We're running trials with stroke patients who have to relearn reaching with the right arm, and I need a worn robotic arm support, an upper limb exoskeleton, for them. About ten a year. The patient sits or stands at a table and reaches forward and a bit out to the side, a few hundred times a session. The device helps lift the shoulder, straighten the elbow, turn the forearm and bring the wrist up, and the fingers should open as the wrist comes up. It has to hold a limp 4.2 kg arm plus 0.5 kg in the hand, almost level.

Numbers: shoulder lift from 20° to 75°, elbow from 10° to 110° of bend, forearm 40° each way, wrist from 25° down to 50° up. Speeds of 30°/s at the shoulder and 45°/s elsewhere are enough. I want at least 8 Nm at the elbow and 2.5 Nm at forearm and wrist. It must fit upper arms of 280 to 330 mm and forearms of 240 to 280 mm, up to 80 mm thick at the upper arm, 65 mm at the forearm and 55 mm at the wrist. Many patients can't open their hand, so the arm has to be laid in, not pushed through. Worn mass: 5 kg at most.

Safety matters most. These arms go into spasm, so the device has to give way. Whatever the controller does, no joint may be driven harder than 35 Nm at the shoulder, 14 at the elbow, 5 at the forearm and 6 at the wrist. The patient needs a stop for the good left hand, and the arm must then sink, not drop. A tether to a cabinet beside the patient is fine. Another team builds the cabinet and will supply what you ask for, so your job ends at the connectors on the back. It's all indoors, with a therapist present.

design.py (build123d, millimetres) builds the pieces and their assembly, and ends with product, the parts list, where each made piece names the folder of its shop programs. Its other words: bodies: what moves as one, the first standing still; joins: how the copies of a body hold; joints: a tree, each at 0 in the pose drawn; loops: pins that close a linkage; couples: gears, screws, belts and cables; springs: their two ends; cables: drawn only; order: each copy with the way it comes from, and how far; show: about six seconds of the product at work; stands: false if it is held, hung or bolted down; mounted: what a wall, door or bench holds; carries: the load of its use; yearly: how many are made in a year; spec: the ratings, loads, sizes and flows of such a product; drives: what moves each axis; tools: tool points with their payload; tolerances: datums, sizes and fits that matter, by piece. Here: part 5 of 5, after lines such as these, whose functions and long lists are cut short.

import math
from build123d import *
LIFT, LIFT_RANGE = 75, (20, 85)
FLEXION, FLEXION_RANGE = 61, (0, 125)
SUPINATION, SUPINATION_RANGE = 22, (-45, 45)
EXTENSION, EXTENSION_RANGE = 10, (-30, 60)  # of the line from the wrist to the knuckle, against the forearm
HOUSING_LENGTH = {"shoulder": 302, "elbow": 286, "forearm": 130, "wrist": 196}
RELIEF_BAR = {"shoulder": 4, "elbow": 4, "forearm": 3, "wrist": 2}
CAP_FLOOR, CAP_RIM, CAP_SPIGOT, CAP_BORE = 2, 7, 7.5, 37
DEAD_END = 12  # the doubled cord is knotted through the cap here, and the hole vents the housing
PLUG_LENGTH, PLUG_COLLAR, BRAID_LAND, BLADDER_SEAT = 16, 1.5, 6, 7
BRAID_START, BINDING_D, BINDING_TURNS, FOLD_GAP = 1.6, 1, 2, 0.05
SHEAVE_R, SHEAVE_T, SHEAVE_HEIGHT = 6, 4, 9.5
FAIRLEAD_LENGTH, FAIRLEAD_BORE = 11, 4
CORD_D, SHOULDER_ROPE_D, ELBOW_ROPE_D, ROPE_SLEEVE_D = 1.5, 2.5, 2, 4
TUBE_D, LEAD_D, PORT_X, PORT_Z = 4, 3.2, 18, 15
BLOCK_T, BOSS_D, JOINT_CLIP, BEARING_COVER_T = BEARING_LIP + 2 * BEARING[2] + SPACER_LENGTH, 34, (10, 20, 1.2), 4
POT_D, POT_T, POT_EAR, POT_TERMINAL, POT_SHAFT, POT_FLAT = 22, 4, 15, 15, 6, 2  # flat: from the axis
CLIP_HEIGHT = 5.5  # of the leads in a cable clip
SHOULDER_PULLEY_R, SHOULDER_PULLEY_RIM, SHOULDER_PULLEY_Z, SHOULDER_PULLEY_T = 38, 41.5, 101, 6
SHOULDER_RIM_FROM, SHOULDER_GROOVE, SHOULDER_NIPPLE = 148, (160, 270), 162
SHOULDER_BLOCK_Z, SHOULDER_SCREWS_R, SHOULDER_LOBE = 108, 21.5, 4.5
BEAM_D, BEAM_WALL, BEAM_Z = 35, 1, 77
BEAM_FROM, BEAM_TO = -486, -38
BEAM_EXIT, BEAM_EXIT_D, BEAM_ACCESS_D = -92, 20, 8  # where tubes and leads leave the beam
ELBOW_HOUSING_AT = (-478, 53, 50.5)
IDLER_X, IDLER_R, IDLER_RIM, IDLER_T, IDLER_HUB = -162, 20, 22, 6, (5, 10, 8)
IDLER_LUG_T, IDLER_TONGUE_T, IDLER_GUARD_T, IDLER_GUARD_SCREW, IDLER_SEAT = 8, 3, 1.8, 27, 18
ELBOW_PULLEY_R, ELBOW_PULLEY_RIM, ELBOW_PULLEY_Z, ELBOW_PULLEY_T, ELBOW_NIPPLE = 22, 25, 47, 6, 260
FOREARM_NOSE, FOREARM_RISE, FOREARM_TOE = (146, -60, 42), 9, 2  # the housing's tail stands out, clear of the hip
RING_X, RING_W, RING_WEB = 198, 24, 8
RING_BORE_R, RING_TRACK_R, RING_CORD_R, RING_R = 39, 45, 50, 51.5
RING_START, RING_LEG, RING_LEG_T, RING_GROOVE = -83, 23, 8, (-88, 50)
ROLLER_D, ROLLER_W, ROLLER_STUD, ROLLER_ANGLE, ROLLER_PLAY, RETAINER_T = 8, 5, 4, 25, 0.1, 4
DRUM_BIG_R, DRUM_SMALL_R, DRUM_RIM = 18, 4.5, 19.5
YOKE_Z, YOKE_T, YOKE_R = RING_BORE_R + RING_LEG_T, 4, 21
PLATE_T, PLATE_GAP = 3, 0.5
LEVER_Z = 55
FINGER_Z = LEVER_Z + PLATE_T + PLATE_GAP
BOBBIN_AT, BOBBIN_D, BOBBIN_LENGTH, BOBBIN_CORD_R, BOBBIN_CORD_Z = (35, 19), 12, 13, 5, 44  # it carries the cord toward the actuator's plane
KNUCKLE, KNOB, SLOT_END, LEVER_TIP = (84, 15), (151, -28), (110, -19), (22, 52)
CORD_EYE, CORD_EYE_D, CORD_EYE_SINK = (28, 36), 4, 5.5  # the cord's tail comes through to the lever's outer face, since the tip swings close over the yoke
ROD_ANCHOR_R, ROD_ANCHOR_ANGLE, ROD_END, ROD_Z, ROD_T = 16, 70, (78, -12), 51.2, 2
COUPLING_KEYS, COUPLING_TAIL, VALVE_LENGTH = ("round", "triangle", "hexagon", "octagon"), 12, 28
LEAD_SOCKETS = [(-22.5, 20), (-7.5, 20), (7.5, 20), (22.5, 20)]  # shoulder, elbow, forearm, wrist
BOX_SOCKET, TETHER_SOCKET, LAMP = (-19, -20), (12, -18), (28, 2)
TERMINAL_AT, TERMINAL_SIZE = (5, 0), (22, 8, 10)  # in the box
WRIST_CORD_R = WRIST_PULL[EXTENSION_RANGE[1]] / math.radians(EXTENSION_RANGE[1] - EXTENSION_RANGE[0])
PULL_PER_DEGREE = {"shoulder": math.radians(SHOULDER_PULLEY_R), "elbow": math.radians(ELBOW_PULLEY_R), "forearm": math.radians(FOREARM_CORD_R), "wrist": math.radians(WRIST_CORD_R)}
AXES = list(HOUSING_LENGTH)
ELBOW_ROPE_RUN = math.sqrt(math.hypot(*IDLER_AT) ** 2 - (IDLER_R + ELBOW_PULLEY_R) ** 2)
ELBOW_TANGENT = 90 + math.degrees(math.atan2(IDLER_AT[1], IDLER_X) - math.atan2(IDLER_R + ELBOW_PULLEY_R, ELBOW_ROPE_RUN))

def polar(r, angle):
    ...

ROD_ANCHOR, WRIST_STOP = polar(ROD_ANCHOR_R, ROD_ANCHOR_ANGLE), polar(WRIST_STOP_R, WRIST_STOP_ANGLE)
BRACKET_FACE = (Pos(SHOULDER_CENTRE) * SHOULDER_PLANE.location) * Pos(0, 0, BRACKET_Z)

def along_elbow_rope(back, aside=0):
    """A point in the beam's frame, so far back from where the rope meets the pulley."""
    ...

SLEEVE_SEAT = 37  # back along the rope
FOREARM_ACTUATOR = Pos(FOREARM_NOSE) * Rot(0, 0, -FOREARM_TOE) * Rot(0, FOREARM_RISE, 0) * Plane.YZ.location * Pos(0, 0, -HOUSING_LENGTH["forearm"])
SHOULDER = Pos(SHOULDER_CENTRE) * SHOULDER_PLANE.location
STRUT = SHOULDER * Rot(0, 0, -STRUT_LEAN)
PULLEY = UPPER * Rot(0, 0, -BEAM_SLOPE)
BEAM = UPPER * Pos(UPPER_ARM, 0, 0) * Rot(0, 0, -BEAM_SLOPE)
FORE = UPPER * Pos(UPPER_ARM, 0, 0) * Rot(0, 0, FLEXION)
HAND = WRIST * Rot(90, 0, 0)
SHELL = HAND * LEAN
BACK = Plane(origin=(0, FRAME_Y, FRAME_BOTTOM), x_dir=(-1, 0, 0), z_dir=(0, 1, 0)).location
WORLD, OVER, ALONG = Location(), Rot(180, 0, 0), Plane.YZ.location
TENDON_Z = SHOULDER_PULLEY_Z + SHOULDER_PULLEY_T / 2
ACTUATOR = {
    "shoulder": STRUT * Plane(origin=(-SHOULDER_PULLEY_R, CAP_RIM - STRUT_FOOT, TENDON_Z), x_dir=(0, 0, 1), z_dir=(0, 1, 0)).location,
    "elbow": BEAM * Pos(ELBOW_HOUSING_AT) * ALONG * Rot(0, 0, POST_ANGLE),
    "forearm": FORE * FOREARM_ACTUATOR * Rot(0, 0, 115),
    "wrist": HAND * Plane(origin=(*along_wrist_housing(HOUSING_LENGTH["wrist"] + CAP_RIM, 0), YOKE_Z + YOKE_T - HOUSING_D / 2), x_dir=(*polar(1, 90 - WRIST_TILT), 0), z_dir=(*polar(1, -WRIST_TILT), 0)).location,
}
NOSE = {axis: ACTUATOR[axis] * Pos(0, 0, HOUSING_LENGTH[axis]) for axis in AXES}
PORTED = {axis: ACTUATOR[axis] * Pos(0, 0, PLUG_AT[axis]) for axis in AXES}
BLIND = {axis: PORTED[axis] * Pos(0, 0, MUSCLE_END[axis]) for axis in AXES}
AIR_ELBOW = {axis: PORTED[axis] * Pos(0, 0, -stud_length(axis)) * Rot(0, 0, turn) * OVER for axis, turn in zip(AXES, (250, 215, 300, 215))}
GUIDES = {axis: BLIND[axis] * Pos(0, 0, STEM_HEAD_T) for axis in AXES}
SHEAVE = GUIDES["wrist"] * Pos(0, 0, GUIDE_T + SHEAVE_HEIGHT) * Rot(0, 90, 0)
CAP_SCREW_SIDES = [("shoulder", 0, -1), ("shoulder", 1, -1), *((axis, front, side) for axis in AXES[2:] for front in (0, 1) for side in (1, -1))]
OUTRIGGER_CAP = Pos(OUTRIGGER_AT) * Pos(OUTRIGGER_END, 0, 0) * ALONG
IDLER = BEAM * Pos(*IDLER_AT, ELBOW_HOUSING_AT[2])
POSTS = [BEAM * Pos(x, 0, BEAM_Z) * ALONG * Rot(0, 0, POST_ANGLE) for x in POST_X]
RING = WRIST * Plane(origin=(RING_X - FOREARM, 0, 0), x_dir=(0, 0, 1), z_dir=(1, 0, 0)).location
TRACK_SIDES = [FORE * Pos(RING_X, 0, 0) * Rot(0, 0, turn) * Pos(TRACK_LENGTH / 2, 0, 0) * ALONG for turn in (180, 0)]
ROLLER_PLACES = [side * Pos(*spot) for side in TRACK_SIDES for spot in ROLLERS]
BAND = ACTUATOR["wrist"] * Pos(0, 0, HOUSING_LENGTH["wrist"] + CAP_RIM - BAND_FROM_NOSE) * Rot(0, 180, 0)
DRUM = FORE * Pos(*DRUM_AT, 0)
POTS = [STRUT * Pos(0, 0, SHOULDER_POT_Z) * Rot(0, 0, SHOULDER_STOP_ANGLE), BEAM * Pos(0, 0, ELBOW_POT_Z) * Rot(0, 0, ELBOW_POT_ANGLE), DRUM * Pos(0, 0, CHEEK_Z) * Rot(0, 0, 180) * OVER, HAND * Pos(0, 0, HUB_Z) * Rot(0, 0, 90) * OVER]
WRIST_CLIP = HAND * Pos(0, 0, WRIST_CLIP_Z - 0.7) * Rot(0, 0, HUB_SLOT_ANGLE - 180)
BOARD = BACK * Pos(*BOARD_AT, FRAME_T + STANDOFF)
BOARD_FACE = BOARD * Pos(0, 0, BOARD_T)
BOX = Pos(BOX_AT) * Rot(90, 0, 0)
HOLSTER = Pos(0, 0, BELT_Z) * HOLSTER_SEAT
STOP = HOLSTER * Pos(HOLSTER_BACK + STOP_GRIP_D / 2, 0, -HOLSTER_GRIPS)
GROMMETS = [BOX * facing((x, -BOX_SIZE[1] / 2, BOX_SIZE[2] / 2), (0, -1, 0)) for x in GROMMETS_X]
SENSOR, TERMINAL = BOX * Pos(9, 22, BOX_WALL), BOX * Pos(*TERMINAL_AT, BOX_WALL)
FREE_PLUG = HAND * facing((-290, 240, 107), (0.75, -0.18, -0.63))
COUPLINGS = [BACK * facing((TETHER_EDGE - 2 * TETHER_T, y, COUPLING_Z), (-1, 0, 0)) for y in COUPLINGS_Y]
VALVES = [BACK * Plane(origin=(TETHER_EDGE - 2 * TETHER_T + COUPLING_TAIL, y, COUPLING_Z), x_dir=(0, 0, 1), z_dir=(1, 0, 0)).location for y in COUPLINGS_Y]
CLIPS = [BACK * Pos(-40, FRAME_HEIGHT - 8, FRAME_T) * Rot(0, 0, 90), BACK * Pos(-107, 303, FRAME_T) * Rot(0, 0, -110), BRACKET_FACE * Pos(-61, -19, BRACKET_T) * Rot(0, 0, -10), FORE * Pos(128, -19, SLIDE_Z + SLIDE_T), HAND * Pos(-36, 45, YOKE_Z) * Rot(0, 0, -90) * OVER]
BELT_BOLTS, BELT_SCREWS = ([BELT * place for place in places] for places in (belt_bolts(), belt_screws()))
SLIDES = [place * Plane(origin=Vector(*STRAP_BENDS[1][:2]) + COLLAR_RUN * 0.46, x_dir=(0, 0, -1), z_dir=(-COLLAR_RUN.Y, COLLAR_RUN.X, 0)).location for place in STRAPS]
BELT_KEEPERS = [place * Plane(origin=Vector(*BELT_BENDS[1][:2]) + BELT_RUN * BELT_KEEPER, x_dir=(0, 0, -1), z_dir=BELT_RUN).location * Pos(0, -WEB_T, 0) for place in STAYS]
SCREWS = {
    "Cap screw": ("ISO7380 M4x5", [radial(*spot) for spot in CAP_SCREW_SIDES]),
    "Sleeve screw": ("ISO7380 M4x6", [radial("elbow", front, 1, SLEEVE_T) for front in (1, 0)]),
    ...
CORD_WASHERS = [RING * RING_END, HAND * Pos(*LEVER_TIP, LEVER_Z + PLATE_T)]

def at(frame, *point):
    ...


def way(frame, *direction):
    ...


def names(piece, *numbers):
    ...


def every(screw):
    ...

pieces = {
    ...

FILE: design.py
    **{name: {"bought": size} for name, size in {
        "Shoulder outer ring": "BEARING 6902", "Shoulder inner ring": "BEARING 6902", "Elbow outer ring": "BEARING 6902", "Elbow inner ring": "BEARING 6902",
        "Shoulder clip": "DIN6799 10", "Elbow clip": "DIN6799 10", "Wrist clip": "DIN6799 5", "Sheave pin": "ISO2338 3x12", "Yoke pin": "ISO2338 3x10",
        "Roller nut": "ISO4035 M4", "Small nut": "ISO10511 M3", "Knuckle nut": "ISO4035 M5", "Length washer": "ISO7089 M5", "Cord washer": "ISO7089 M4", "Belt washer": "ISO7089 M6", "Stay washer": "ISO7089 M4", "Strap washer": "ISO7089 M4",
        "Vent seal": "ORING 13x1", "Vent nut": "ISO4035 M8x1", "Insert": "INSERT M4x6", "Shell insert": "INSERT M3x4", "Lid insert": "INSERT M3x4"}.items()},
}


def by_axis(*kinds):
    """The copy of each actuator, from the name of its piece."""
    return {axis: f"{kind}-{kinds[:k + 1].count(kind)}" for k, (axis, kind) in enumerate(zip(AXES, kinds))}


HOUSINGS = by_axis("Long housing", "Elbow housing", "Forearm housing", "Wrist housing")
REAR_CAPS = by_axis(*["Adjusting cap"] * 2, *["End cap"] * 2)
PORTED_PLUGS = by_axis("Shoulder plug", "Elbow plug", *["Ported plug"] * 2)
BLIND_PLUGS = by_axis("Large blind plug", *["Blind plug"] * 3)
REAR_FERRULES = by_axis("Large rear ferrule", *["Rear ferrule"] * 3)
FRONT_FERRULES = by_axis("Large front ferrule", *["Front ferrule"] * 3)
ELBOWS = by_axis("Throttle elbow", *["Air elbow"] * 3)
FRONT_CAPS = dict(zip(AXES, [*names("End cap", 3, 4, 5), "Black end cap-1"]))
NUMBER = {axis: k + 1 for k, axis in enumerate(AXES)}
BINDINGS = dict(zip(AXES, [names("Large binding", 1, 2), *(names("Binding", n, n + 1) for n in (1, 3, 5))]))  # rear and front
FAIRLEADS = {axis: [f"Fairlead-{n}", f"Cap nut-{len(AXES) + n}"] for n, axis in enumerate(AXES[2:], 1)}


def cap_screws(axis):
    return [k + 1 for k, spot in enumerate(CAP_SCREW_SIDES) if spot[0] == axis]

def actuator_parts(axis):
    """What stays with the housing."""
    return [*(each[axis] for each in (HOUSINGS, FRONT_CAPS, REAR_CAPS, PORTED_PLUGS, REAR_FERRULES, ELBOWS)), f"Cap nut-{NUMBER[axis]}", *FAIRLEADS.get(axis, []), BINDINGS[axis][0],
            f"{axis.title()} bladder-1", f"{axis.title()} braid-1", *(f"Cap screw-{n}" for n in cap_screws(axis))]


def vent_parts(axis):
    return [BLIND_PLUGS[axis], f"Vent seal-{NUMBER[axis]}", f"Vent stem-{NUMBER[axis]}", f"{axis.title()} vent spring-1", f"Vent nut-{NUMBER[axis]}"]


def ones(text):
    return [f"{piece}-1" for piece in text.split(", ")]


bodies = {
    "torso": ["Back frame-1"],
    "upper arm": ones("Shoulder shaft, Shoulder clip, Shoulder pulley, Beam, Beam cap, Beam grommet, Nose sleeve, Tail sleeve, Idler collar, Idler hub, Idler screw, Idler guard, Idler guard screw, Cuff hanger, Upper cuff, Upper liner, Upper strap, Upper hook tape, Elbow block, Bearing cover, Rope guard, Guard screw, Index screw, Potentiometer rotor")
    + [copy for piece in ("Shoulder inner ring", "Beam clamp", "Actuator post", "Elbow outer ring") for copy in names(piece, 1, 2)]
    + [copy for screw in ("Sleeve screw", "Post screw", "Pulley screw", "Clamp screw", "Beam screw", "Cover screw", "Upper cuff screw") for copy in every(screw)]
    + names("Pinch screw", 1, 2, 3, 4) + ["Bearing spacer-2", "Potentiometer case-2", "Sensor screw-2", "Stop pin-2", "Stop buffer-2"] + actuator_parts("elbow"),
    "forearm": ones("Elbow shaft, Elbow clip, Elbow pulley, Forearm link, Cuff bar, Forearm cuff, Forearm liner, Forearm strap, Forearm hook tape, Forearm slide, Actuator cradle, Drum cheek, Track bar, Nose band, Tail band")
    + [copy for piece in ("Elbow inner ring", "Length washer", "Cable tie", "Track slider", "Retaining plate", "Bush", "Insert") for copy in names(piece, 1, 2)] + names("Roller stud", 1, 2, 3, 4) + names("Roller nut", 1, 2, 3, 4)
    + [copy for screw in ("Elbow screw", "Forearm cuff screw", "Length screw", "Slide screw", "Cheek screw", "Track bolt") for copy in every(screw)]
    + ["Potentiometer rotor-2", "Potentiometer case-3", "Sensor screw-3", "Cable clip-4"] + actuator_parts("forearm"),
    "ring": ones("Forearm ring, Wrist cuff, Wrist liner, Wrist strap, Wrist hook tape, Wrist yoke, Yoke pin, Cord washer, Wrist band, Wrist hub, Sensor cover, Long sensor screw, Rod screw, Test plug")
    + [copy for screw in ("Wrist cuff screw", "Cord screw", "Yoke screw", "Band screw", "Hub screw") for copy in every(screw)]
    + names("Bush", 3, 4) + names("Small nut", 1, 2) + ["Potentiometer case-4", "Cable clip-5"] + actuator_parts("wrist"),
    "hand": ones("Wrist shaft, Wrist clip, Wave washer, Wrist lever, Hub spacer, Wrist link, Small pin, Small buffer, Tip screw, Cord bobbin, Cord keeper, Bobbin screw, Knuckle screw, Knuckle nut") + every("Lever screw") + names("Knuckle washer", 1, 2) + ["Potentiometer rotor-4", "Cord washer-2"],
    "fingers": ones("Finger link, Rod post, Finger cradle, Hand knob, Palm pad, Hand shell, Hand liner, Shell screw, Thumb screw") + names("Shell insert", 1, 2) + names("Finger strap", 1, 2) + ["Rod screw-2", "Insert-3"],
    "finger rod": ["Finger rod-1"],
    "cord drum": ["Cord drum-1", "Potentiometer rotor-3"],
    "sheave": ["Sheave-1"],
    "idler": ["Idler-1"],
    **{f"roller {n}": [f"Roller-{n}"] for n in (1, 2, 3, 4)},
    **{f"{axis} plug": [*vent_parts(axis), FRONT_FERRULES[axis], BINDINGS[axis][1], f"Guide-{n}"] + (ones("Sheave fork, Sheave pin") if axis == "wrist" else [f"Anchor screw-{n}"]) for axis, n in NUMBER.items()},
}
CARRIER = dict(zip(AXES, ["torso", "upper arm", "forearm", "ring"]))

# Every screw that ends in a tapped hole, and every plain nut, goes in with medium thread locker.
joins = [
    # The front binding and ferrule hold the bladder and the braid on the blind plug, as the rear ones do on the ported plug
    *([BINDINGS[axis][0], f"{axis.title()} braid-1", "tie"] for axis in AXES),
    *([f"{axis.title()} {layer}-1", other[axis], "crimp"] for axis in AXES for layer, other in (("bladder", PORTED_PLUGS), ("braid", PORTED_PLUGS), ("braid", REAR_FERRULES))),
    *([ferrules[axis], plugs[axis], "crimp"] for axis in AXES for ferrules, plugs in ((REAR_FERRULES, PORTED_PLUGS), (FRONT_FERRULES, BLIND_PLUGS))),
    ["Outrigger-1", "Shoulder bracket-1", "weld"],
    *([f"{joint} outer ring-{n}", f"{joint} block-1", "press"] for joint in ("Shoulder", "Elbow") for n in (1, 2)),
    *([f"{a}-{n}", f"{b}-{n}", "press"] for n in (1, 2) for a, b in (("Stop buffer", "Stop pin"), ("Track slider", "Retaining plate"))),
    *([a, b, "press"] for a, b in [("Stop pin-1", "Shoulder block-1"), ("Stop pin-2", "Elbow block-1"), ("Small pin-1", "Wrist lever-1"), ("Small pin-2", "Shoulder block-1"), ("Small buffer-1", "Small pin-1"),
                                   ("Yoke pin-1", "Forearm ring-1"), ("Sheave pin-1", "Sheave fork-1"), ("Rod post-1", "Finger link-1"), ("Beam cap-1", "Beam-1"), ("Outrigger cap-1", "Outrigger-1"),
                                   ("Bush-1", "Forearm slide-1"), ("Bush-2", "Drum cheek-1"), ("Bush-3", "Wrist hub-1"), ("Bush-4", "Wrist hub-1")]),
    # The knurled inserts are melted in with a hot tip
    *([a, b, "press"] for a, b in [("Insert-1", "Actuator cradle-1"), ("Insert-2", "Actuator cradle-1"), ("Insert-3", "Finger cradle-1"), ("Shell insert-1", "Finger cradle-1"), ("Shell insert-2", "Hand shell-1"),
                                   ("Insert-4", "Box body-1"), ("Insert-5", "Box body-1"), ("Lid insert-1", "Box lid-1"), ("Lid insert-2", "Box lid-1")]),
    *([f"{joint} clip-1", f"{joint} shaft-1", "snap"] for joint in ("Shoulder", "Elbow", "Wrist")),
    *([collar, "Beam-1", "clamp"] for collar in ("Beam clamp-1", "Beam clamp-2", "Cuff hanger-1", "Idler collar-1")),
    *([collar, "Outrigger-1", "clamp"] for collar in names("Outrigger clamp", 1, 2)),
    ["Wrist band-1", "Wrist housing-1", "clamp"],
    ["Stop grip-1", "Stop holster-1", "snap"],
    *([f"Cable clip-{n}", f"{carrier}-1", "glue"] for n, carrier in enumerate(("Back frame", "Back frame", "Shoulder bracket", "Forearm slide", "Wrist yoke"), 1)),
    *([f"Cable tie-{n}", other, "tie"] for n in (1, 2) for other in ("Forearm housing-1", "Actuator cradle-1")),
    # Each arm strap is fast at one end; the other closes on its hook tape, to let the arm in and to fit its girth.
    *([f"{limb} {layer}-1", f"{limb} cuff-1", "glue"] for limb in ("Upper", "Forearm", "Wrist") for layer in ("liner", "hook tape")),
    *([f"{limb} strap-1", f"{limb} cuff-1", how] for limb, how in (("Upper", "sew"), ("Forearm", "sew"), ("Wrist", "glue"))),
    ["Back pad-1", "Back frame-1", "glue"],  # it sticks on with hook and loop, and lifts off to set the outrigger's height
    *([a, b, "glue"] for a, b in [("Hand liner-1", "Hand shell-1"), ("Palm pad-1", "Finger cradle-1"), ("Finger strap-1", "Hand shell-1"), ("Finger strap-2", "Hand shell-1"), ("Inertial sensor-1", "Box body-1"), ("Terminal block-1", "Box body-1"),
                                  ("Hip pad-1", "Hip pad cover-1"), ("Shoulder pad-1", "Shoulder pad cover-1"), ("Shoulder pad-2", "Shoulder pad cover-2")]),
    # Each ladder lock and buckle is sewn to one webbing, and the other is threaded through it to set its length. Each buckle is two halves that unclip
    *([f"{a}-{n}", f"{b}-{n}", "sew"] for n in (1, 2) for a, b in [("Lower strap", "Strap anchor"), ("Shoulder pad cover", "Shoulder webbing"), ("Ladder lock", "Shoulder webbing")]),
    *([a, b, "sew"] for a, b in [("Right chest strap-1", "Shoulder webbing-1"), ("Left chest strap-1", "Shoulder webbing-2"), ("Chest slide-1", "Right chest strap-1"), ("Chest slide-2", "Left chest strap-1"),
                                 ("Chest buckle-1", "Left chest strap-1"), ("Hip pad cover-1", "Belt webbing-1"), ("Belt buckle-1", "Belt webbing-1")]),
    *([f"{a}-{n}", b, "sew"] for n in (1, 2) for a, b in (("Strap anchor", "Belt webbing-1"), ("Belt keeper", "Hip pad cover-1"))),
    *([a, b, "tie"] for a, b in [("Strap slide-1", "Shoulder webbing-1"), ("Strap slide-2", "Shoulder webbing-2")]),  # the webbing is threaded through them
    *([socket_copy, "Connector board-1", "solder"] for socket_copy in (*names("Lead socket", 1, 2, 3, 4), "Box socket-1", "Tether socket-1")),
]


def about(value, limits):
    return [limits[0] - value, limits[1] - value]


RANGES = {"shoulder": about(LIFT, LIFT_RANGE), "elbow": [FLEXION - FLEXION_RANGE[1], FLEXION - FLEXION_RANGE[0]], "forearm": about(SUPINATION, SUPINATION_RANGE), "wrist": about(EXTENSION, EXTENSION_RANGE)}

# Each driven joint counts positive the way that its muscle pulls it.
joints = [
    {"name": "shoulder", "type": "hinge", "on": "torso", "moves": "upper arm", "at": at(SHOULDER, 0, 0, SHOULDER_BLOCK_Z + BLOCK_T / 2), "axis": way(SHOULDER, 0, 0, 1), "range": RANGES["shoulder"]},
    {"name": "elbow", "type": "hinge", "on": "upper arm", "moves": "forearm", "at": at(FORE, 0, 0, BEAM_Z), "axis": way(FORE, 0, 0, -1), "range": RANGES["elbow"]},
    {"name": "forearm", "type": "hinge", "on": "forearm", "moves": "ring", "at": at(RING, 0, 0, 0), "axis": way(FORE, 1, 0, 0), "range": RANGES["forearm"]},
    {"name": "wrist", "type": "hinge", "on": "ring", "moves": "hand", "at": at(HAND, 0, 0, YOKE_Z), "axis": way(HAND, 0, 0, 1), "range": RANGES["wrist"]},
    {"name": "knuckles", "type": "hinge", "on": "hand", "moves": "fingers", "at": at(HAND, *KNUCKLE, FINGER_Z), "axis": way(HAND, 0, 0, 1)},
    {"name": "finger rod", "type": "hinge", "on": "ring", "moves": "finger rod", "at": at(HAND, *ROD_ANCHOR, ROD_Z), "axis": way(HAND, 0, 0, 1)},
    {"name": "cord drum", "type": "hinge", "on": "forearm", "moves": "cord drum", "at": at(DRUM, 0, 0, RING_CORD_R), "axis": way(FORE, 0, 0, -1)},
    *({"name": f"{axis} muscle", "type": "slide", "on": CARRIER[axis], "moves": f"{axis} plug", "at": at(BLIND[axis], 0, 0, 0), "axis": way(BLIND[axis], 0, 0, -1), "range": [round(PULL_PER_DEGREE[axis] * end, 1) for end in RANGES[axis]]} for axis in AXES),
    *({"name": f"roller {n}", "type": "hinge", "on": "forearm", "moves": f"roller {n}", "at": at(place, 0, 0, -ROLLER_W / 2), "axis": way(FORE, -1, 0, 0)} for n, place in enumerate(ROLLER_PLACES, 1)),
    {"name": "sheave", "type": "hinge", "on": "wrist plug", "moves": "sheave", "at": at(SHEAVE, 0, 0, 0), "axis": way(SHEAVE, 0, 0, 1)},
    {"name": "idler", "type": "hinge", "on": "upper arm", "moves": "idler", "at": at(IDLER, 0, 0, 0), "axis": way(IDLER, 0, 0, 1)},
]

# The wrist's cord pulls on a lever, so its ratio and the sheave's are means over the range
couples = [
    *({"follows": f"{axis} muscle", "drive": axis, "ratio": round(PULL_PER_DEGREE[axis], 4), "cable": True} for axis in ("shoulder", "elbow", "wrist")),
    {"follows": "cord drum", "drive": "forearm", "ratio": round(RING_CORD_R / DRUM_BIG_R, 3), "cable": True},
    {"follows": "forearm muscle", "drive": "cord drum", "ratio": round(math.radians(DRUM_SMALL_R), 4), "cable": True, "drum": "Cord drum-1"},
    *({"follows": f"roller {n}", "drive": "forearm", "between": [f"Roller-{n}", "Forearm ring-1"], "friction": True} for n in (1, 2, 3, 4)),
    {"follows": "sheave", "drive": "wrist", "ratio": round(WRIST_CORD_R / SHEAVE_R, 3), "cable": True},
    {"follows": "idler", "drive": "elbow", "ratio": round(ELBOW_PULLEY_R / IDLER_R, 3), "cable": True},
]

# There is no motor: each air muscle pulls a tendon, with pi / 4 x d^2 x p x (3 x (1 - e)^2 x cos^2 - 1) / sin^2 of its braid's angle, where e
# is how far it has shortened, as a part of its length less d / 2. At the pressure of its relief valve, at the end of its stroke and with a
# fifth lost in it, that gives 28 Nm at the shoulder, 11 at the elbow, 3.2 at the forearm and 3.2 at the wrist. The shoulder needs
# 21.7 Nm to hold the loads under "carries" and its own arm at full reach. The relief valves only bound the pressure.
# A stretched muscle would pull two to four times as hard, so its vent bounds the pull, whatever the cabinet does. The vent's nut is set on a rig
# until it opens at 785, 525, 300 and 230 N, of which the air on the seal gives 15 N a bar; 0.1 mm further it passes five times what the 1 mm
# orifice of a stuck fill valve lets in. The tendons then pull with 810, 550, 300 and 235 N at most, which gives these torques.
VENT_TORQUE = {"shoulder": 31, "elbow": 12, "forearm": 3.7, "wrist": 5.3}
# A muscle only pulls. The arm's weight brings the shoulder back, and the patient's own flexors and pronators, whose tone the device works
# against, the other three. A low pressure keeps each tendon taut; when the muscles are vented, keepers hold the tendons in their grooves.
drives = [{"joint": axis, "by": [f"{axis.title()} bladder-1", BLIND_PLUGS[axis]], "rated": rated, "peak": peak, "speed": speed}
          for axis, (rated, peak, speed) in zip(AXES, [(24, 27, 30), (8, 10, 45), (2.5, 3, 45), (2.5, 3, 45)])]

springs = [{"copy": f"{axis.title()} {layer}-1", "from": [CARRIER[axis], at(PORTED[axis], 0, 0, start)], "to": [f"{axis} plug", at(BLIND[axis], 0, 0, -start)]}
           for axis in AXES for layer, start in (("bladder", BLADDER_SEAT), ("braid", BRAID_START))]


def run(body, frame, *points):
    """Points of a cable in a frame; three more numbers give its direction there."""
    return [[body, at(frame, *p[:3]), *([way(frame, *p[3:])] if len(p) > 3 else [])] for p in points]


def wrap(body, frame, r, z, *angles):
    """A cord's points round a pulley."""
    turn = 90 if angles[-1] > angles[0] else -90
    return run(body, frame, *((*polar(r, a), z, *polar(1, a + turn), 0) for a in angles))


def cable(d, finish, *runs, cores=3):
    return {"d": d, "finish": finish, **({"cores": cores} if finish == LEAD else {}), "through": [point for points in runs for point in points]}


def from_muscle(axis):
    """From under the anchor screw, and out through the front cap."""
    return run(f"{axis} plug", GUIDES[axis], (0, 0, -4, 0, 0, 1)) + run(CARRIER[axis], NOSE[axis], (0, 0, FAIRLEAD_LENGTH - 2, 0, 0, 1))


def from_valve(n):
    return run("torso", VALVES[n], (0, 0, VALVE_LENGTH - 10, 0, 0, 1), (0, 0, VALVE_LENGTH + 4, 0, 0, 1))


def from_socket(spot):
    return run("torso", BOARD_FACE, (*spot, 11, 0, 0, 1))


def at_terminal(x, side):
    return run("torso", TERMINAL, (x, side * TERMINAL_SIZE[1] / 2, TERMINAL_SIZE[2] - 2.5, 0, 1, 0))


def into_box(n):
    """Through a grommet and the clamp."""
    return run("torso", GROMMETS[n], (0, 0, 6, 0, 0, -1), (0, 0, -18, 0, 0, -1))


def into_port(axis):
    return run(CARRIER[axis], AIR_ELBOW[axis], (PORT_X + 3, 0, PORT_Z, -1, 0, 0), (PORT_X - 11, 0, PORT_Z, -1, 0, 0))


def into_pot(body, n, x=0):
    return run(body, POTS[n], (x, -POT_TERMINAL, POT_T / 2, 0, 1, 0))


def through_clip(body, n, y=0, z=0):
    return run(body, CLIPS[n], *((x, y, CLIP_HEIGHT + z, 1, 0, 0) for x in (-5, 5)))


def slack_loop(y, z):
    """It sags behind the back, and is long enough for the beam's tail to stand upright at every setting. Tubes and leads are tied together at each end of it."""
    return run("torso", BACK, (-62, 470 + 2 * y, 70 + z), (-52, 370 + y, 115 + z, 0.2, -1, 0.4), (-20, 315 + y, 170 + z, 0.6, 0, 0.8), (8, 385 + y, 205 + z, 0.1, 1, 0.1)) + run("upper arm", BEAM, (BEAM_FROM - 70, y - 8, BEAM_Z + z))


def through_beam(y, z, out):
    """In at the beam's cap, y and z off its axis, and out of the hole near the elbow."""
    return slack_loop(y, z) + run("upper arm", BEAM * Pos(0, y, BEAM_Z), (BEAM_FROM - 8, 0, z, 1, 0, 0), (BEAM_FROM + 30, 0, z, 1, 0, 0), (BEAM_EXIT + out - 45, 0, z, 1, 0, 0), (BEAM_EXIT + out - 17, 0, -2, 1, 0, 0.2), (BEAM_EXIT + out, 0, BEAM_D / 2, 0.3, 0, 1), (BEAM_EXIT + out + 24, 0, 36 - out, 1, 0, 0))


def past_elbow(y, z):
    return run("upper arm", BEAM, (-32, y, z, 1, -0.1, 0))


# The tendons of the shoulder and the elbow are 7 x 19 wire ropes, made up with their anchor screw threaded on: a swaged ball at the muscle, and at
# the pulley a swaged barrel, which passes the hole in the front cap. Neither rope touches that cap. The elbow's turns on an idler of 20 times its
# diameter, and runs in a nylon sleeve beside the arm. The others are braided UHMWPE cord, with a bead spliced in where a knot is not named. The tubes are polyurethane.
ROPE, CORD, TUBE, LEAD = "stainless steel", "#e8e0d0 fabric", "#8c9498 plastic", "#96989c plastic"
BOBBIN = HAND * Pos(*BOBBIN_AT, BOBBIN_CORD_Z)
ELBOW_ROPE = [(*along_elbow_rope(back), ELBOW_HOUSING_AT[2], *polar(1, ELBOW_TANGENT + 90), 0) for back in (ELBOW_ROPE_RUN - IDLER_SEAT, SLEEVE_SEAT)]

# Supply. Valves, pressure sensors, controller, fuses and their 24 V supply stand in a cabinet, which is a unit of its own.
#   Air, 4 bar at most: one fill and exhaust valve pair a muscle, filling by a 1 mm orifice, through a coupling keyed to its axis, a relief valve and a 4 mm tube.
#   5 V, fused at 100 mA, on the tether socket: the board's buffers, the four potentiometers and the inertial sensor.
#   Angles: each potentiometer has a screened three-core lead to its socket, a filter and a buffer, and an analogue input.
#     The free lead with the test plug taps the wrist's potentiometer, for setting its zero.
#   Trunk: the inertial sensor in the box answers on I2C through the box lead.
#   Stop: the mushroom, in the patient's left hand or in its holster, latches and opens two 24 V loops of opposite polarity, fused at 0.5 A, through its
#     four-core lead, the box's terminals and the box lead. A safety relay drops if either opens or if one touches the other, and stays off until it is reset.
#     Every muscle then vents, the shoulder's through its throttle elbow so that the arm sinks slowly.
# The cabinet and its tether are left off: everything ends at the couplings and the socket on the back frame
# The shoulder's tube and lead hang slack, for the outrigger's widest setting at every height.
cables = [
    cable(SHOULDER_ROPE_D, ROPE, from_muscle("shoulder"), run("torso", STRUT, (-SHOULDER_PULLEY_R, 0, TENDON_Z, 0, 1, 0)), wrap("upper arm", PULLEY, SHOULDER_PULLEY_R, TENDON_Z, SHOULDER_NIPPLE + 2, SHOULDER_NIPPLE)),
    cable(ELBOW_ROPE_D, ROPE, from_muscle("elbow"), wrap("idler", IDLER, IDLER_R, 0, 80, 79)[:1], run("upper arm", BEAM, *ELBOW_ROPE), wrap("upper arm", BEAM, ELBOW_PULLEY_R, ELBOW_HOUSING_AT[2], ELBOW_TANGENT, ELBOW_TANGENT + 3),
          wrap("forearm", FORE, ELBOW_PULLEY_R, ELBOW_HOUSING_AT[2], ELBOW_NIPPLE - 2, ELBOW_NIPPLE)),
    cable(ROPE_SLEEVE_D, "black plastic", run("upper arm", BEAM, *ELBOW_ROPE)),
    cable(CORD_D, CORD, from_muscle("forearm"), wrap("forearm", DRUM, DRUM_SMALL_R, FOREARM_NOSE[2], 270, 330), wrap("cord drum", DRUM, DRUM_SMALL_R, FOREARM_NOSE[2], 390, 405)),
    cable(CORD_D, CORD, wrap("cord drum", DRUM, DRUM_BIG_R, RING_CORD_R, 180, 240, 300), wrap("forearm", DRUM, DRUM_BIG_R, RING_CORD_R, 359, 360)[1:], run("forearm", FORE, (RING_X, 0, RING_CORD_R, 0, 1, 0)), wrap("ring", RING, RING_CORD_R, 0, -60, RING_START)),
    cable(CORD_D, CORD, run("ring", NOSE["wrist"], (0, DEAD_END, CAP_FLOOR, 0, 0, -1)), wrap("wrist plug", SHEAVE, SHEAVE_R, 0, 90, 45), wrap("sheave", SHEAVE, SHEAVE_R, 0, 0, -1)[:1], wrap("wrist plug", SHEAVE, SHEAVE_R, 0, -45, -90),
          run("ring", NOSE["wrist"], (0, 0, 0, 0, 0, 1), (0, 0, FAIRLEAD_LENGTH - 2, 0, 0, 1)), run("hand", BOBBIN, (*polar(BOBBIN_CORD_R, 40), 0))),
    cable(CORD_D, CORD, wrap("hand", BOBBIN, BOBBIN_CORD_R, 0, 40, -30, -100, -170), run("hand", HAND * Pos(*CORD_EYE, LEVER_Z), (0, 0, -1, 0, 0, 1), (0, 0, PLATE_T, 0, 0, 1)), run("hand", CORD_WASHERS[1], (2, -3, 0.4))),
    cable(TUBE_D, TUBE, from_valve(0), run("torso", BACK, (-70, 455, 40), (0, 345, 48), (40, 200, 45), (105, 72, 58)), into_port("shoulder")),
    cable(TUBE_D, TUBE, from_valve(1), slack_loop(9, -12), run("upper arm", BEAM, (-520, 0, 46)), into_port("elbow")),
    cable(TUBE_D, TUBE, from_valve(2), through_beam(-2.2, 3, -3), past_elbow(-5, 116), run("forearm", FORE, (-8, -26, 108)), into_port("forearm")),
    cable(TUBE_D, TUBE, from_valve(3), through_beam(2.2, 3, -3), past_elbow(0, 119), run("forearm", FORE, (20, -12, 114), (56, -52, 92)), run("ring", HAND, (-222, 160, 10)), into_port("wrist")),
    cable(LEAD_D, LEAD, from_socket(LEAD_SOCKETS[0]), run("torso", BACK, (-48, 390, 52), (0, 372, 90), (60, 414, 66), (130, 418, 34)), run("torso", BRACKET_FACE, (-105, -2, -8), (-92, -8, 12)), through_clip("torso", 2), into_pot("torso", 0)),
    cable(LEAD_D, LEAD, from_socket(LEAD_SOCKETS[1]), through_clip("torso", 0, 1.7, -1), through_beam(3.5, -2.5, 3), run("upper arm", BEAM, (-36, 16, 104)), into_pot("upper arm", 1)),
    cable(LEAD_D, LEAD, from_socket(LEAD_SOCKETS[2]), through_clip("torso", 0, 0, 2), through_beam(-3.5, -2.5, 3), past_elbow(-3, 111), run("forearm", FORE, (26, -8, 106), (90, -19, 70)), through_clip("forearm", 3), run("forearm", FORE, (152, -44, 72), (160, -86, 54), (178, -84, 30)), into_pot("forearm", 2)),
    cable(LEAD_D, LEAD, from_socket(LEAD_SOCKETS[3]), through_clip("torso", 0, -1.7, -1), through_beam(0, -4, 3), past_elbow(1, 113), run("forearm", FORE, (28, -4, 108), (95, -30, 78)),
          run("ring", HAND, (-122, 88, 30), (-98, 102, 36), (-55, 80, 41)), through_clip("ring", 4, -1.7), run("ring", HAND, (-34, 9, 38)), into_pot("ring", 3, -1.5)),
    cable(LEAD_D, LEAD, run("ring", FREE_PLUG, (0, 0, 0, 0, 0, 1)), run("ring", HAND, (-241, 229, 66), (-160, 214, 26), (-117, 185, 11), (-106, 143, -1), (-92, 104, 14), (-54, 78, 35)), through_clip("ring", 4, 1.7), run("ring", HAND, (-37, 8, 37)), into_pot("ring", 3, 1.5)),
    cable(TUBE_D, LEAD, from_socket(BOX_SOCKET), run("torso", BACK, (-76, 340, 34)), through_clip("torso", 1), run("torso", WORLD, (122, 166, 400), (146, 130, 322), (172, 70, 305), (173, -5, 296), (182, -38, 292)),
          into_box(0), at_terminal(-5, -1), cores=8),
    cable(LEAD_D, LEAD, at_terminal(0, 1), run("torso", SENSOR, (0, -12, 4, 0, 1, 0)), cores=4),
    cable(TUBE_D, LEAD, run("torso", STOP, (0, 0, 0, 0, 0, -1)), run("torso", WORLD, (206, 92, 78), (216, 62, 84), (222, 35, 150), (228, -10, 205), (228, -40, 258), (218, -44, 296)), into_box(1), at_terminal(5, -1), cores=4),
]


def put(what, frame=None, direction=(0, 0, 1), travel=30):
    """A step of the assembly: what comes from that direction of a frame."""
    step = {"put": [what] if isinstance(what, str) else what}
    return step if frame is None else {**step, "from": way(frame, *direction), "travel": travel}


def drive(screw, *numbers):
    """The steps that drive these screws, those that point the same way together."""
    steps = {}
    for n in numbers or range(1, len(SCREWS[screw][1]) + 1):
        step = put([], SCREWS[screw][1][n - 1], travel=float(SCREWS[screw][0].split(",")[0].split("x")[-1]) + 1)
        steps.setdefault(tuple(round(v, 3) for v in step["from"]), step)["put"].append(f"{screw}-{n}")
    return list(steps.values())


def laid(how, *what):
    return [{"put": [copy], "in_place": how} for copy in what]


def group(name, *steps):
    return {"group": name, "steps": list(steps)}


BELOW, AHEAD, BEHIND = (0, 0, -1), (1, 0, 0), (-1, 0, 0)


def actuator_steps(axis):
    """The vent is set; the muscle is bound, crimped and tried on the bench, and goes into its housing. The front cap goes on last, over the tendon."""
    n, place, muscle = NUMBER[axis], ACTUATOR[axis], axis.title()
    plug, seal, stem, spring, nut = vent_parts(axis)
    if axis == "wrist":
        anchor, band = [put("Sheave fork-1", place), put("Sheave-1", place), put("Sheave pin-1", SHEAVE)], [put("Wrist band-1", place, travel=60)]
    else:
        anchor, band = drive("Anchor screw", n), [put("Nose band-1", place), put("Tail band-1", place, BELOW)] * (axis == "forearm")
    nose = [group(f"{axis} nose", put(FRONT_CAPS[axis]), put(FAIRLEADS[axis][0], place, BELOW), put(FAIRLEADS[axis][1], place))] if axis in FAIRLEADS else []
    return [
        *nose,
        group(f"{axis} vent", put(plug), put(seal, place), put(stem, place, travel=35), put(spring, place, BELOW), put(nut, place, BELOW)),
        group(f"{axis} actuator", put(PORTED_PLUGS[axis]), put(f"{muscle} bladder-1", place), put(f"@{axis} vent", place, travel=35), {"put": [f"{muscle} braid-1"], "along": f"{muscle} bladder-1"}, *laid("wound", *BINDINGS[axis]),
              put(REAR_FERRULES[axis], place, BELOW), put(FRONT_FERRULES[axis], place), put(f"Guide-{n}", place), *anchor,
              put(REAR_CAPS[axis], place, BELOW), put(f"Cap nut-{n}", place, BELOW),
              put(HOUSINGS[axis], place, travel=HOUSING_LENGTH[axis] + 10), *band, put(f"@{axis} nose" if nose else FRONT_CAPS[axis], place), *(drive("Cap screw", *cap_screws(axis)) if cap_screws(axis) else [])),
    ]


def bearing_steps(joint, frame, n):
    rings = [[f"{joint} outer ring-{k}", f"{joint} inner ring-{k}"] for k in (1, 2)]
    return [put(f"{joint} block-1"), put(rings[0], frame), put(f"Bearing spacer-{n}", frame), put(rings[1], frame), put(f"Stop pin-{n}", frame, BELOW), put(f"Stop buffer-{n}", frame, BELOW)]


def sensor_steps(n):
    return [put([f"Potentiometer case-{n}", f"Potentiometer rotor-{n}"], POTS[n - 1], travel=12), *(drive("Sensor screw", n) if n < 4 else drive("Long sensor screw"))]


order = [
    *(step for axis in AXES for step in actuator_steps(axis)),
    group("shell", put("Hand shell-1"), put("Shell insert-2", SHELL, BELOW, 6)),
    group("fingers", put("Finger cradle-1"), put("Insert-3", HAND), put("Shell insert-1", SHELL, BELOW, 6), *laid("opened", "Palm pad-1"), put("@shell", SHELL, (0.6, 0.8, 0), 90), *drive("Shell screw"), *drive("Thumb screw"), *laid("opened", "Hand liner-1"), *laid("wound", *names("Finger strap", 1, 2))),
    group("hand", put("Wrist lever-1"), put("Small pin-1", HAND, BELOW), put("Small buffer-1", HAND, BELOW), put("Cord washer-2", HAND), *drive("Tip screw"),
          put("Cord bobbin-1", HAND, BELOW), put("Cord keeper-1", HAND, BELOW), *drive("Bobbin screw"), put(["Hub spacer-1", "Knuckle washer-1"], HAND), put("Finger link-1", HAND),
          put("Rod post-1", HAND, BELOW), put("Knuckle washer-2", HAND), put("Wrist link-1", HAND), put(["Wrist shaft-1", "Knuckle screw-1"], HAND, travel=40), *drive("Lever screw"), put("Knuckle nut-1", HAND, BELOW)),
    group("wrist hub", put("Wrist hub-1"), put("Bush-3", HAND), put("Bush-4", HAND, BELOW)),
    group("wrist", put("Wrist yoke-1"), put("@wrist hub", HAND, BELOW), put("Finger rod-1", HAND), put("Rod screw-1", HAND), put("@hand", HAND, travel=40), put("Rod screw-2", HAND, BELOW), put("Wave washer-1", HAND, BELOW), put("Wrist clip-1", WRIST_CLIP, BEHIND),
          *sensor_steps(4), put("Sensor cover-1", HAND, BELOW), *drive("Hub screw"), put("@wrist actuator", BAND, BEHIND), put(ELBOWS["wrist"], AIR_ELBOW["wrist"]), *drive("Band screw"), put(names("Small nut", 1, 2), HAND, BELOW, 6),
          put("@fingers", HAND, BELOW), put("Hand knob-1", HAND), put("Cable clip-5", HAND, BELOW, 6), put("Test plug-1", FREE_PLUG, BELOW)),
    group("cradle", put("Actuator cradle-1"), put(names("Insert", 1, 2), FORE)),
    group("cheek", put("Drum cheek-1"), put("Bush-2", FORE)),
    *(group(f"roller plate {n}", put(f"Retaining plate-{n}"), put(f"Track slider-{n}", side, BELOW), *(put([f"Roller stud-{k}", f"Roller-{k}"], side, BELOW) for k in (2 * n - 1, 2 * n)), put(names("Roller nut", 2 * n - 1, 2 * n), side))
      for n, side in enumerate(TRACK_SIDES, 1)),
    group("ring", put("Forearm ring-1"), put("Yoke pin-1", HAND), put("Cord washer-1", CORD_WASHERS[0]), *drive("Cord screw")),
    group("carriage", put("Track bar-1"), put("@roller plate 1", TRACK_SIDES[0]), *drive("Track bolt", 1, 2, 3)),
    group("slide", put("Forearm slide-1"), put("Bush-1", FORE, BELOW), put("@carriage", FORE, BELOW), put("@cradle", FORE, BELOW), *drive("Slide screw"), put("Cable clip-4", FORE), put("Cord drum-1", FORE, BELOW, 50), put("@cheek", FORE, BELOW), *drive("Cheek screw"), *sensor_steps(3),
          {"put": ["@forearm actuator"], "path": [[by * v for v in way(FORE * FOREARM_ACTUATOR, *toward)] for by, toward in ((0.5, BELOW), (0.85, (-1, -0.2, 0)), (HOUSING_LENGTH["forearm"], BELOW))]}, *laid("tied", *names("Cable tie", 1, 2)), put(ELBOWS["forearm"], AIR_ELBOW["forearm"]),
          put("@ring", FORE, AHEAD), put("@roller plate 2", TRACK_SIDES[1]),
          *drive("Track bolt", 4, 5, 6), put("Wrist cuff-1", FORE, AHEAD, 60), *drive("Wrist cuff screw"), *laid("opened", "Wrist liner-1"), *laid("wound", "Wrist hook tape-1", "Wrist strap-1")),
    group("forearm", put("Forearm link-1"), put("Elbow pulley-1", FORE, BELOW), put("Elbow shaft-1", FORE, BELOW, 50), *drive("Elbow screw")),
    group("elbow bearing", *bearing_steps("Elbow", BEAM, 2)),
    group("shoulder bearing", *bearing_steps("Shoulder", STRUT, 1), put("Small pin-2", STRUT)),
    group("arm", put("Beam-1"), put("Beam clamp-2", BEAM, BEHIND, 220), put("Beam clamp-1", BEAM, BEHIND, 170), put("Idler collar-1", BEAM, AHEAD, 150), put("Cuff hanger-1", BEAM, AHEAD, 120), *drive("Pinch screw", 1, 2, 3, 4), put("Beam cap-1", BEAM, BEHIND), *laid("threaded", "Beam grommet-1"),
          put(names("Actuator post", 1, 2), POSTS[0], AHEAD), put("@elbow actuator", POSTS[0], AHEAD), *drive("Post screw"), put(ELBOWS["elbow"], AIR_ELBOW["elbow"]), put("Nose sleeve-1", ACTUATOR["elbow"], travel=55), put("Tail sleeve-1", ACTUATOR["elbow"], BELOW, 20), *drive("Sleeve screw"),
          put(["Idler-1", "Idler hub-1"], BEAM, BELOW), *drive("Idler screw"), put("Idler guard-1", BEAM, BELOW), *drive("Idler guard screw"),
          put("@elbow bearing", BEAM, AHEAD), *drive("Beam screw"), put("Upper cuff-1", BEAM, (0, 0.5, -0.87)), *drive("Upper cuff screw"), *laid("wound", "Upper hook tape-1", "Upper strap-1"), *laid("opened", "Upper liner-1"),
          put("@forearm", BEAM, BELOW, 50), put("Elbow clip-1", BEAM, BEHIND, 20), put("Rope guard-1", BEAM, BELOW), *drive("Guard screw"),
          put("Cuff bar-1", FORE, BELOW), put("Forearm cuff-1", FORE, BELOW), *drive("Forearm cuff screw"), *laid("wound", "Forearm hook tape-1", "Forearm strap-1"), *laid("opened", "Forearm liner-1"),
          put("Bearing cover-1", BEAM), *drive("Cover screw"), *sensor_steps(2),
          put("@slide", FORE), put(names("Length washer", 1, 2), FORE), *drive("Length screw"), put("@wrist", HAND), *drive("Yoke screw")),
    group("strut", put("Shoulder strut-1"), put(names("Saddle washer", 1, 2), STRUT, BELOW), put("@shoulder actuator", STRUT, (0, 1, 0), 350), *drive("Strut screw"), put(ELBOWS["shoulder"], AIR_ELBOW["shoulder"])),
    group("outrigger", put("Shoulder bracket-1"), put("Outrigger-1", STRUT, BELOW)),
    group("shoulder", put("Shoulder pulley-1"), put("Shoulder shaft-1", PULLEY, BELOW, 50), *drive("Pulley screw"), put("@arm", PULLEY, BELOW), *drive("Clamp screw"), *drive("Index screw"),
          put("@shoulder bearing", PULLEY, travel=55), put("Shoulder clip-1", PULLEY, BEHIND, 20), put("@strut", STRUT, travel=70), *drive("Block pilot screw"), put("Keeper screw-1", STRUT, BELOW, 14),
          put("@outrigger", STRUT), put("Preload washer-1", STRUT), put("Shoulder cover-1", STRUT), *drive("Block screw"), *sensor_steps(1), put("Cable clip-3", STRUT)),
    group("board", put("Connector board-1"), put([*names("Lead socket", 1, 2, 3, 4), "Box socket-1", "Tether socket-1"], BOARD)),
    group("lid", put("Box lid-1"), put(names("Lid insert", 1, 2), BOX, BELOW)),

    group("box", put("Box body-1"), put(names("Insert", 4, 5), BOX, BELOW), put(["Inertial sensor-1", "Terminal block-1"], BOX), *laid("threaded", *names("Grommet", 1, 2)), put("Lead clamp-1", BOX), *drive("Lead clamp screw"), put("@lid", BOX), *drive("Lid screw")),
    group("belt", put("Belt buckle-1"), *laid("threaded", "Belt webbing-1"), *laid("wound", "Hip pad cover-1", "Hip pad-1"), *(put(f"Tee nut-{n}", place, BELOW) for n, place in enumerate(BELT_BOLTS, 1)), put(names("Stay nut", 1, 2, 3, 4), BACK, BELOW),
          *(put(f"Belt keeper-{n}", place, (0, 1, 0)) for n, place in enumerate(BELT_KEEPERS, 1))),
    group("left stay", put("Hip stay-2"), put("Stop holster-1", HOLSTER, AHEAD), *drive("Holster screw")),
    *(group(f"shoulder strap {n}", put(f"Ladder lock-{n}"), *laid("threaded", f"Shoulder webbing-{n}"), put(f"Strap slide-{n}", place)) for n, place in enumerate(SLIDES, 1)),
    group("chest strap", put("Chest buckle-1"), *laid("threaded", *ones("Right chest strap, Left chest strap")), put(names("Chest slide", 1, 2), BACK, BELOW)),
    put("Back frame-1"), put("Tether plate-1", BACK), *drive("Frame screw"), put([f"{axis.title()} coupling-1" for axis in AXES], COUPLINGS[0]), put(names("Coupling nut", 1, 2, 3, 4), COUPLINGS[0], BELOW, 15),
    put([f"{axis.title()} relief valve-1" for axis in AXES], VALVES[0], travel=15),
    put(names("Standoff", 1, 2, 3, 4), BACK), put("@board", BACK), put("Board cover-1", BACK), *drive("Board screw"),
    put(names("Outrigger clamp", 1, 2), BACK), *drive("Outrigger screw"), put(names("Cable clip", 1, 2), BACK), put("@shoulder", BACK, AHEAD, 120), *drive("Lock screw"), *drive("Long pinch screw"), put("Outrigger cap-1", OUTRIGGER_CAP),
    put("Box arm-1", BACK, BELOW), *drive("Arm screw"), put("@box", BOX), *drive("Box screw"),
    put("Hip stay-1", WORLD, BEHIND), put("@left stay", WORLD, AHEAD), put(["Stop grip-1", "Stop button-1"], HOLSTER, AHEAD), put("@belt", WORLD, BELOW, 140), put(names("Stay washer", 1, 2, 3, 4), BACK), *drive("Stay screw"),
    put("Hip knob-1", BELT_BOLTS[0]), put("Belt washer-1", BELT_BOLTS[1]), *drive("Belt screw"), put("Back pad-1", BACK, BELOW),
    *(put(f"@shoulder strap {n}", BACK, BELOW) for n in (1, 2)), put(names("Strap washer", 1, 2), BACK, BELOW), *drive("Strap screw"),
    *laid("threaded", *(copy for piece in ("Shoulder pad cover", "Shoulder pad", "Strap anchor", "Lower strap") for copy in names(piece, 1, 2))), put("@chest strap", BACK, BELOW),
]

product = {
    "name": "Upper limb rehabilitation exoskeleton",
    "yearly": 10,
    "pieces": pieces,
    "bodies": bodies,
    "joins": joins,
    "joints": joints,
    "loops": [{"between": ["finger rod", "fingers"], "at": at(HAND, *ROD_END, ROD_Z), "axis": way(HAND, 0, 0, 1)}],
    "couples": couples,
    "drives": drives,
    "springs": springs,
    "tools": [{"on": "Finger cradle-1", "at": at(HAND, 110, -20, 0), "payload_kg": 0.5}],
    "cables": cables,
    "order": order,
    "tolerances": {"together": [["Wrist link", "Wrist lever"]]},  # the holes for shaft, stop pin and knuckle go through both at once, and they stay a pair
    "show": [
        {"move": {"shoulder": -55, "elbow": -35, "forearm": -50, "wrist": -30}, "seconds": 1.5},
        {"move": {"shoulder": 0, "elbow": 58, "forearm": -20, "wrist": 45}, "seconds": 2},
        {"move": {"shoulder": -25, "elbow": -55, "forearm": 22, "wrist": -25}, "seconds": 1.7},
        {"move": {"shoulder": 0, "elbow": 0, "forearm": 0, "wrist": 0}, "seconds": 1.3},
    ],
    "carries": [{"on": ["Upper cuff-1"], "newtons": 25}, {"on": ["Forearm cuff-1", "Wrist cuff-1"], "newtons": 17}, {"on": ["Finger cradle-1"], "newtons": 5}],  # the patient's upper arm, the forearm with the hand, and the payload
    "stands": False,
    "mounted": ["Back frame-1"],  # it is worn: the belt and the shoulder straps hold the frame on the patient's back
    "spec": {
        "grams": 3800,
        "volts": 5,  # the sensors' supply; the stop loop carries 24 V
        "loads": [*({"joint": axis, "newton_metres": VENT_TORQUE[axis]} for axis in AXES), *({"in": f"{axis.title()} braid-1", "bar": 4} for axis in AXES)],
        "flows": [{"of": "air", "bar": RELIEF_BAR[axis], "in": at(AIR_ELBOW[axis], 12, 0, PORT_Z), "out": at(PORTED[axis], 0, 0, 2 * PLUG_LENGTH), "bore": 2} for axis in AXES],
    },
}
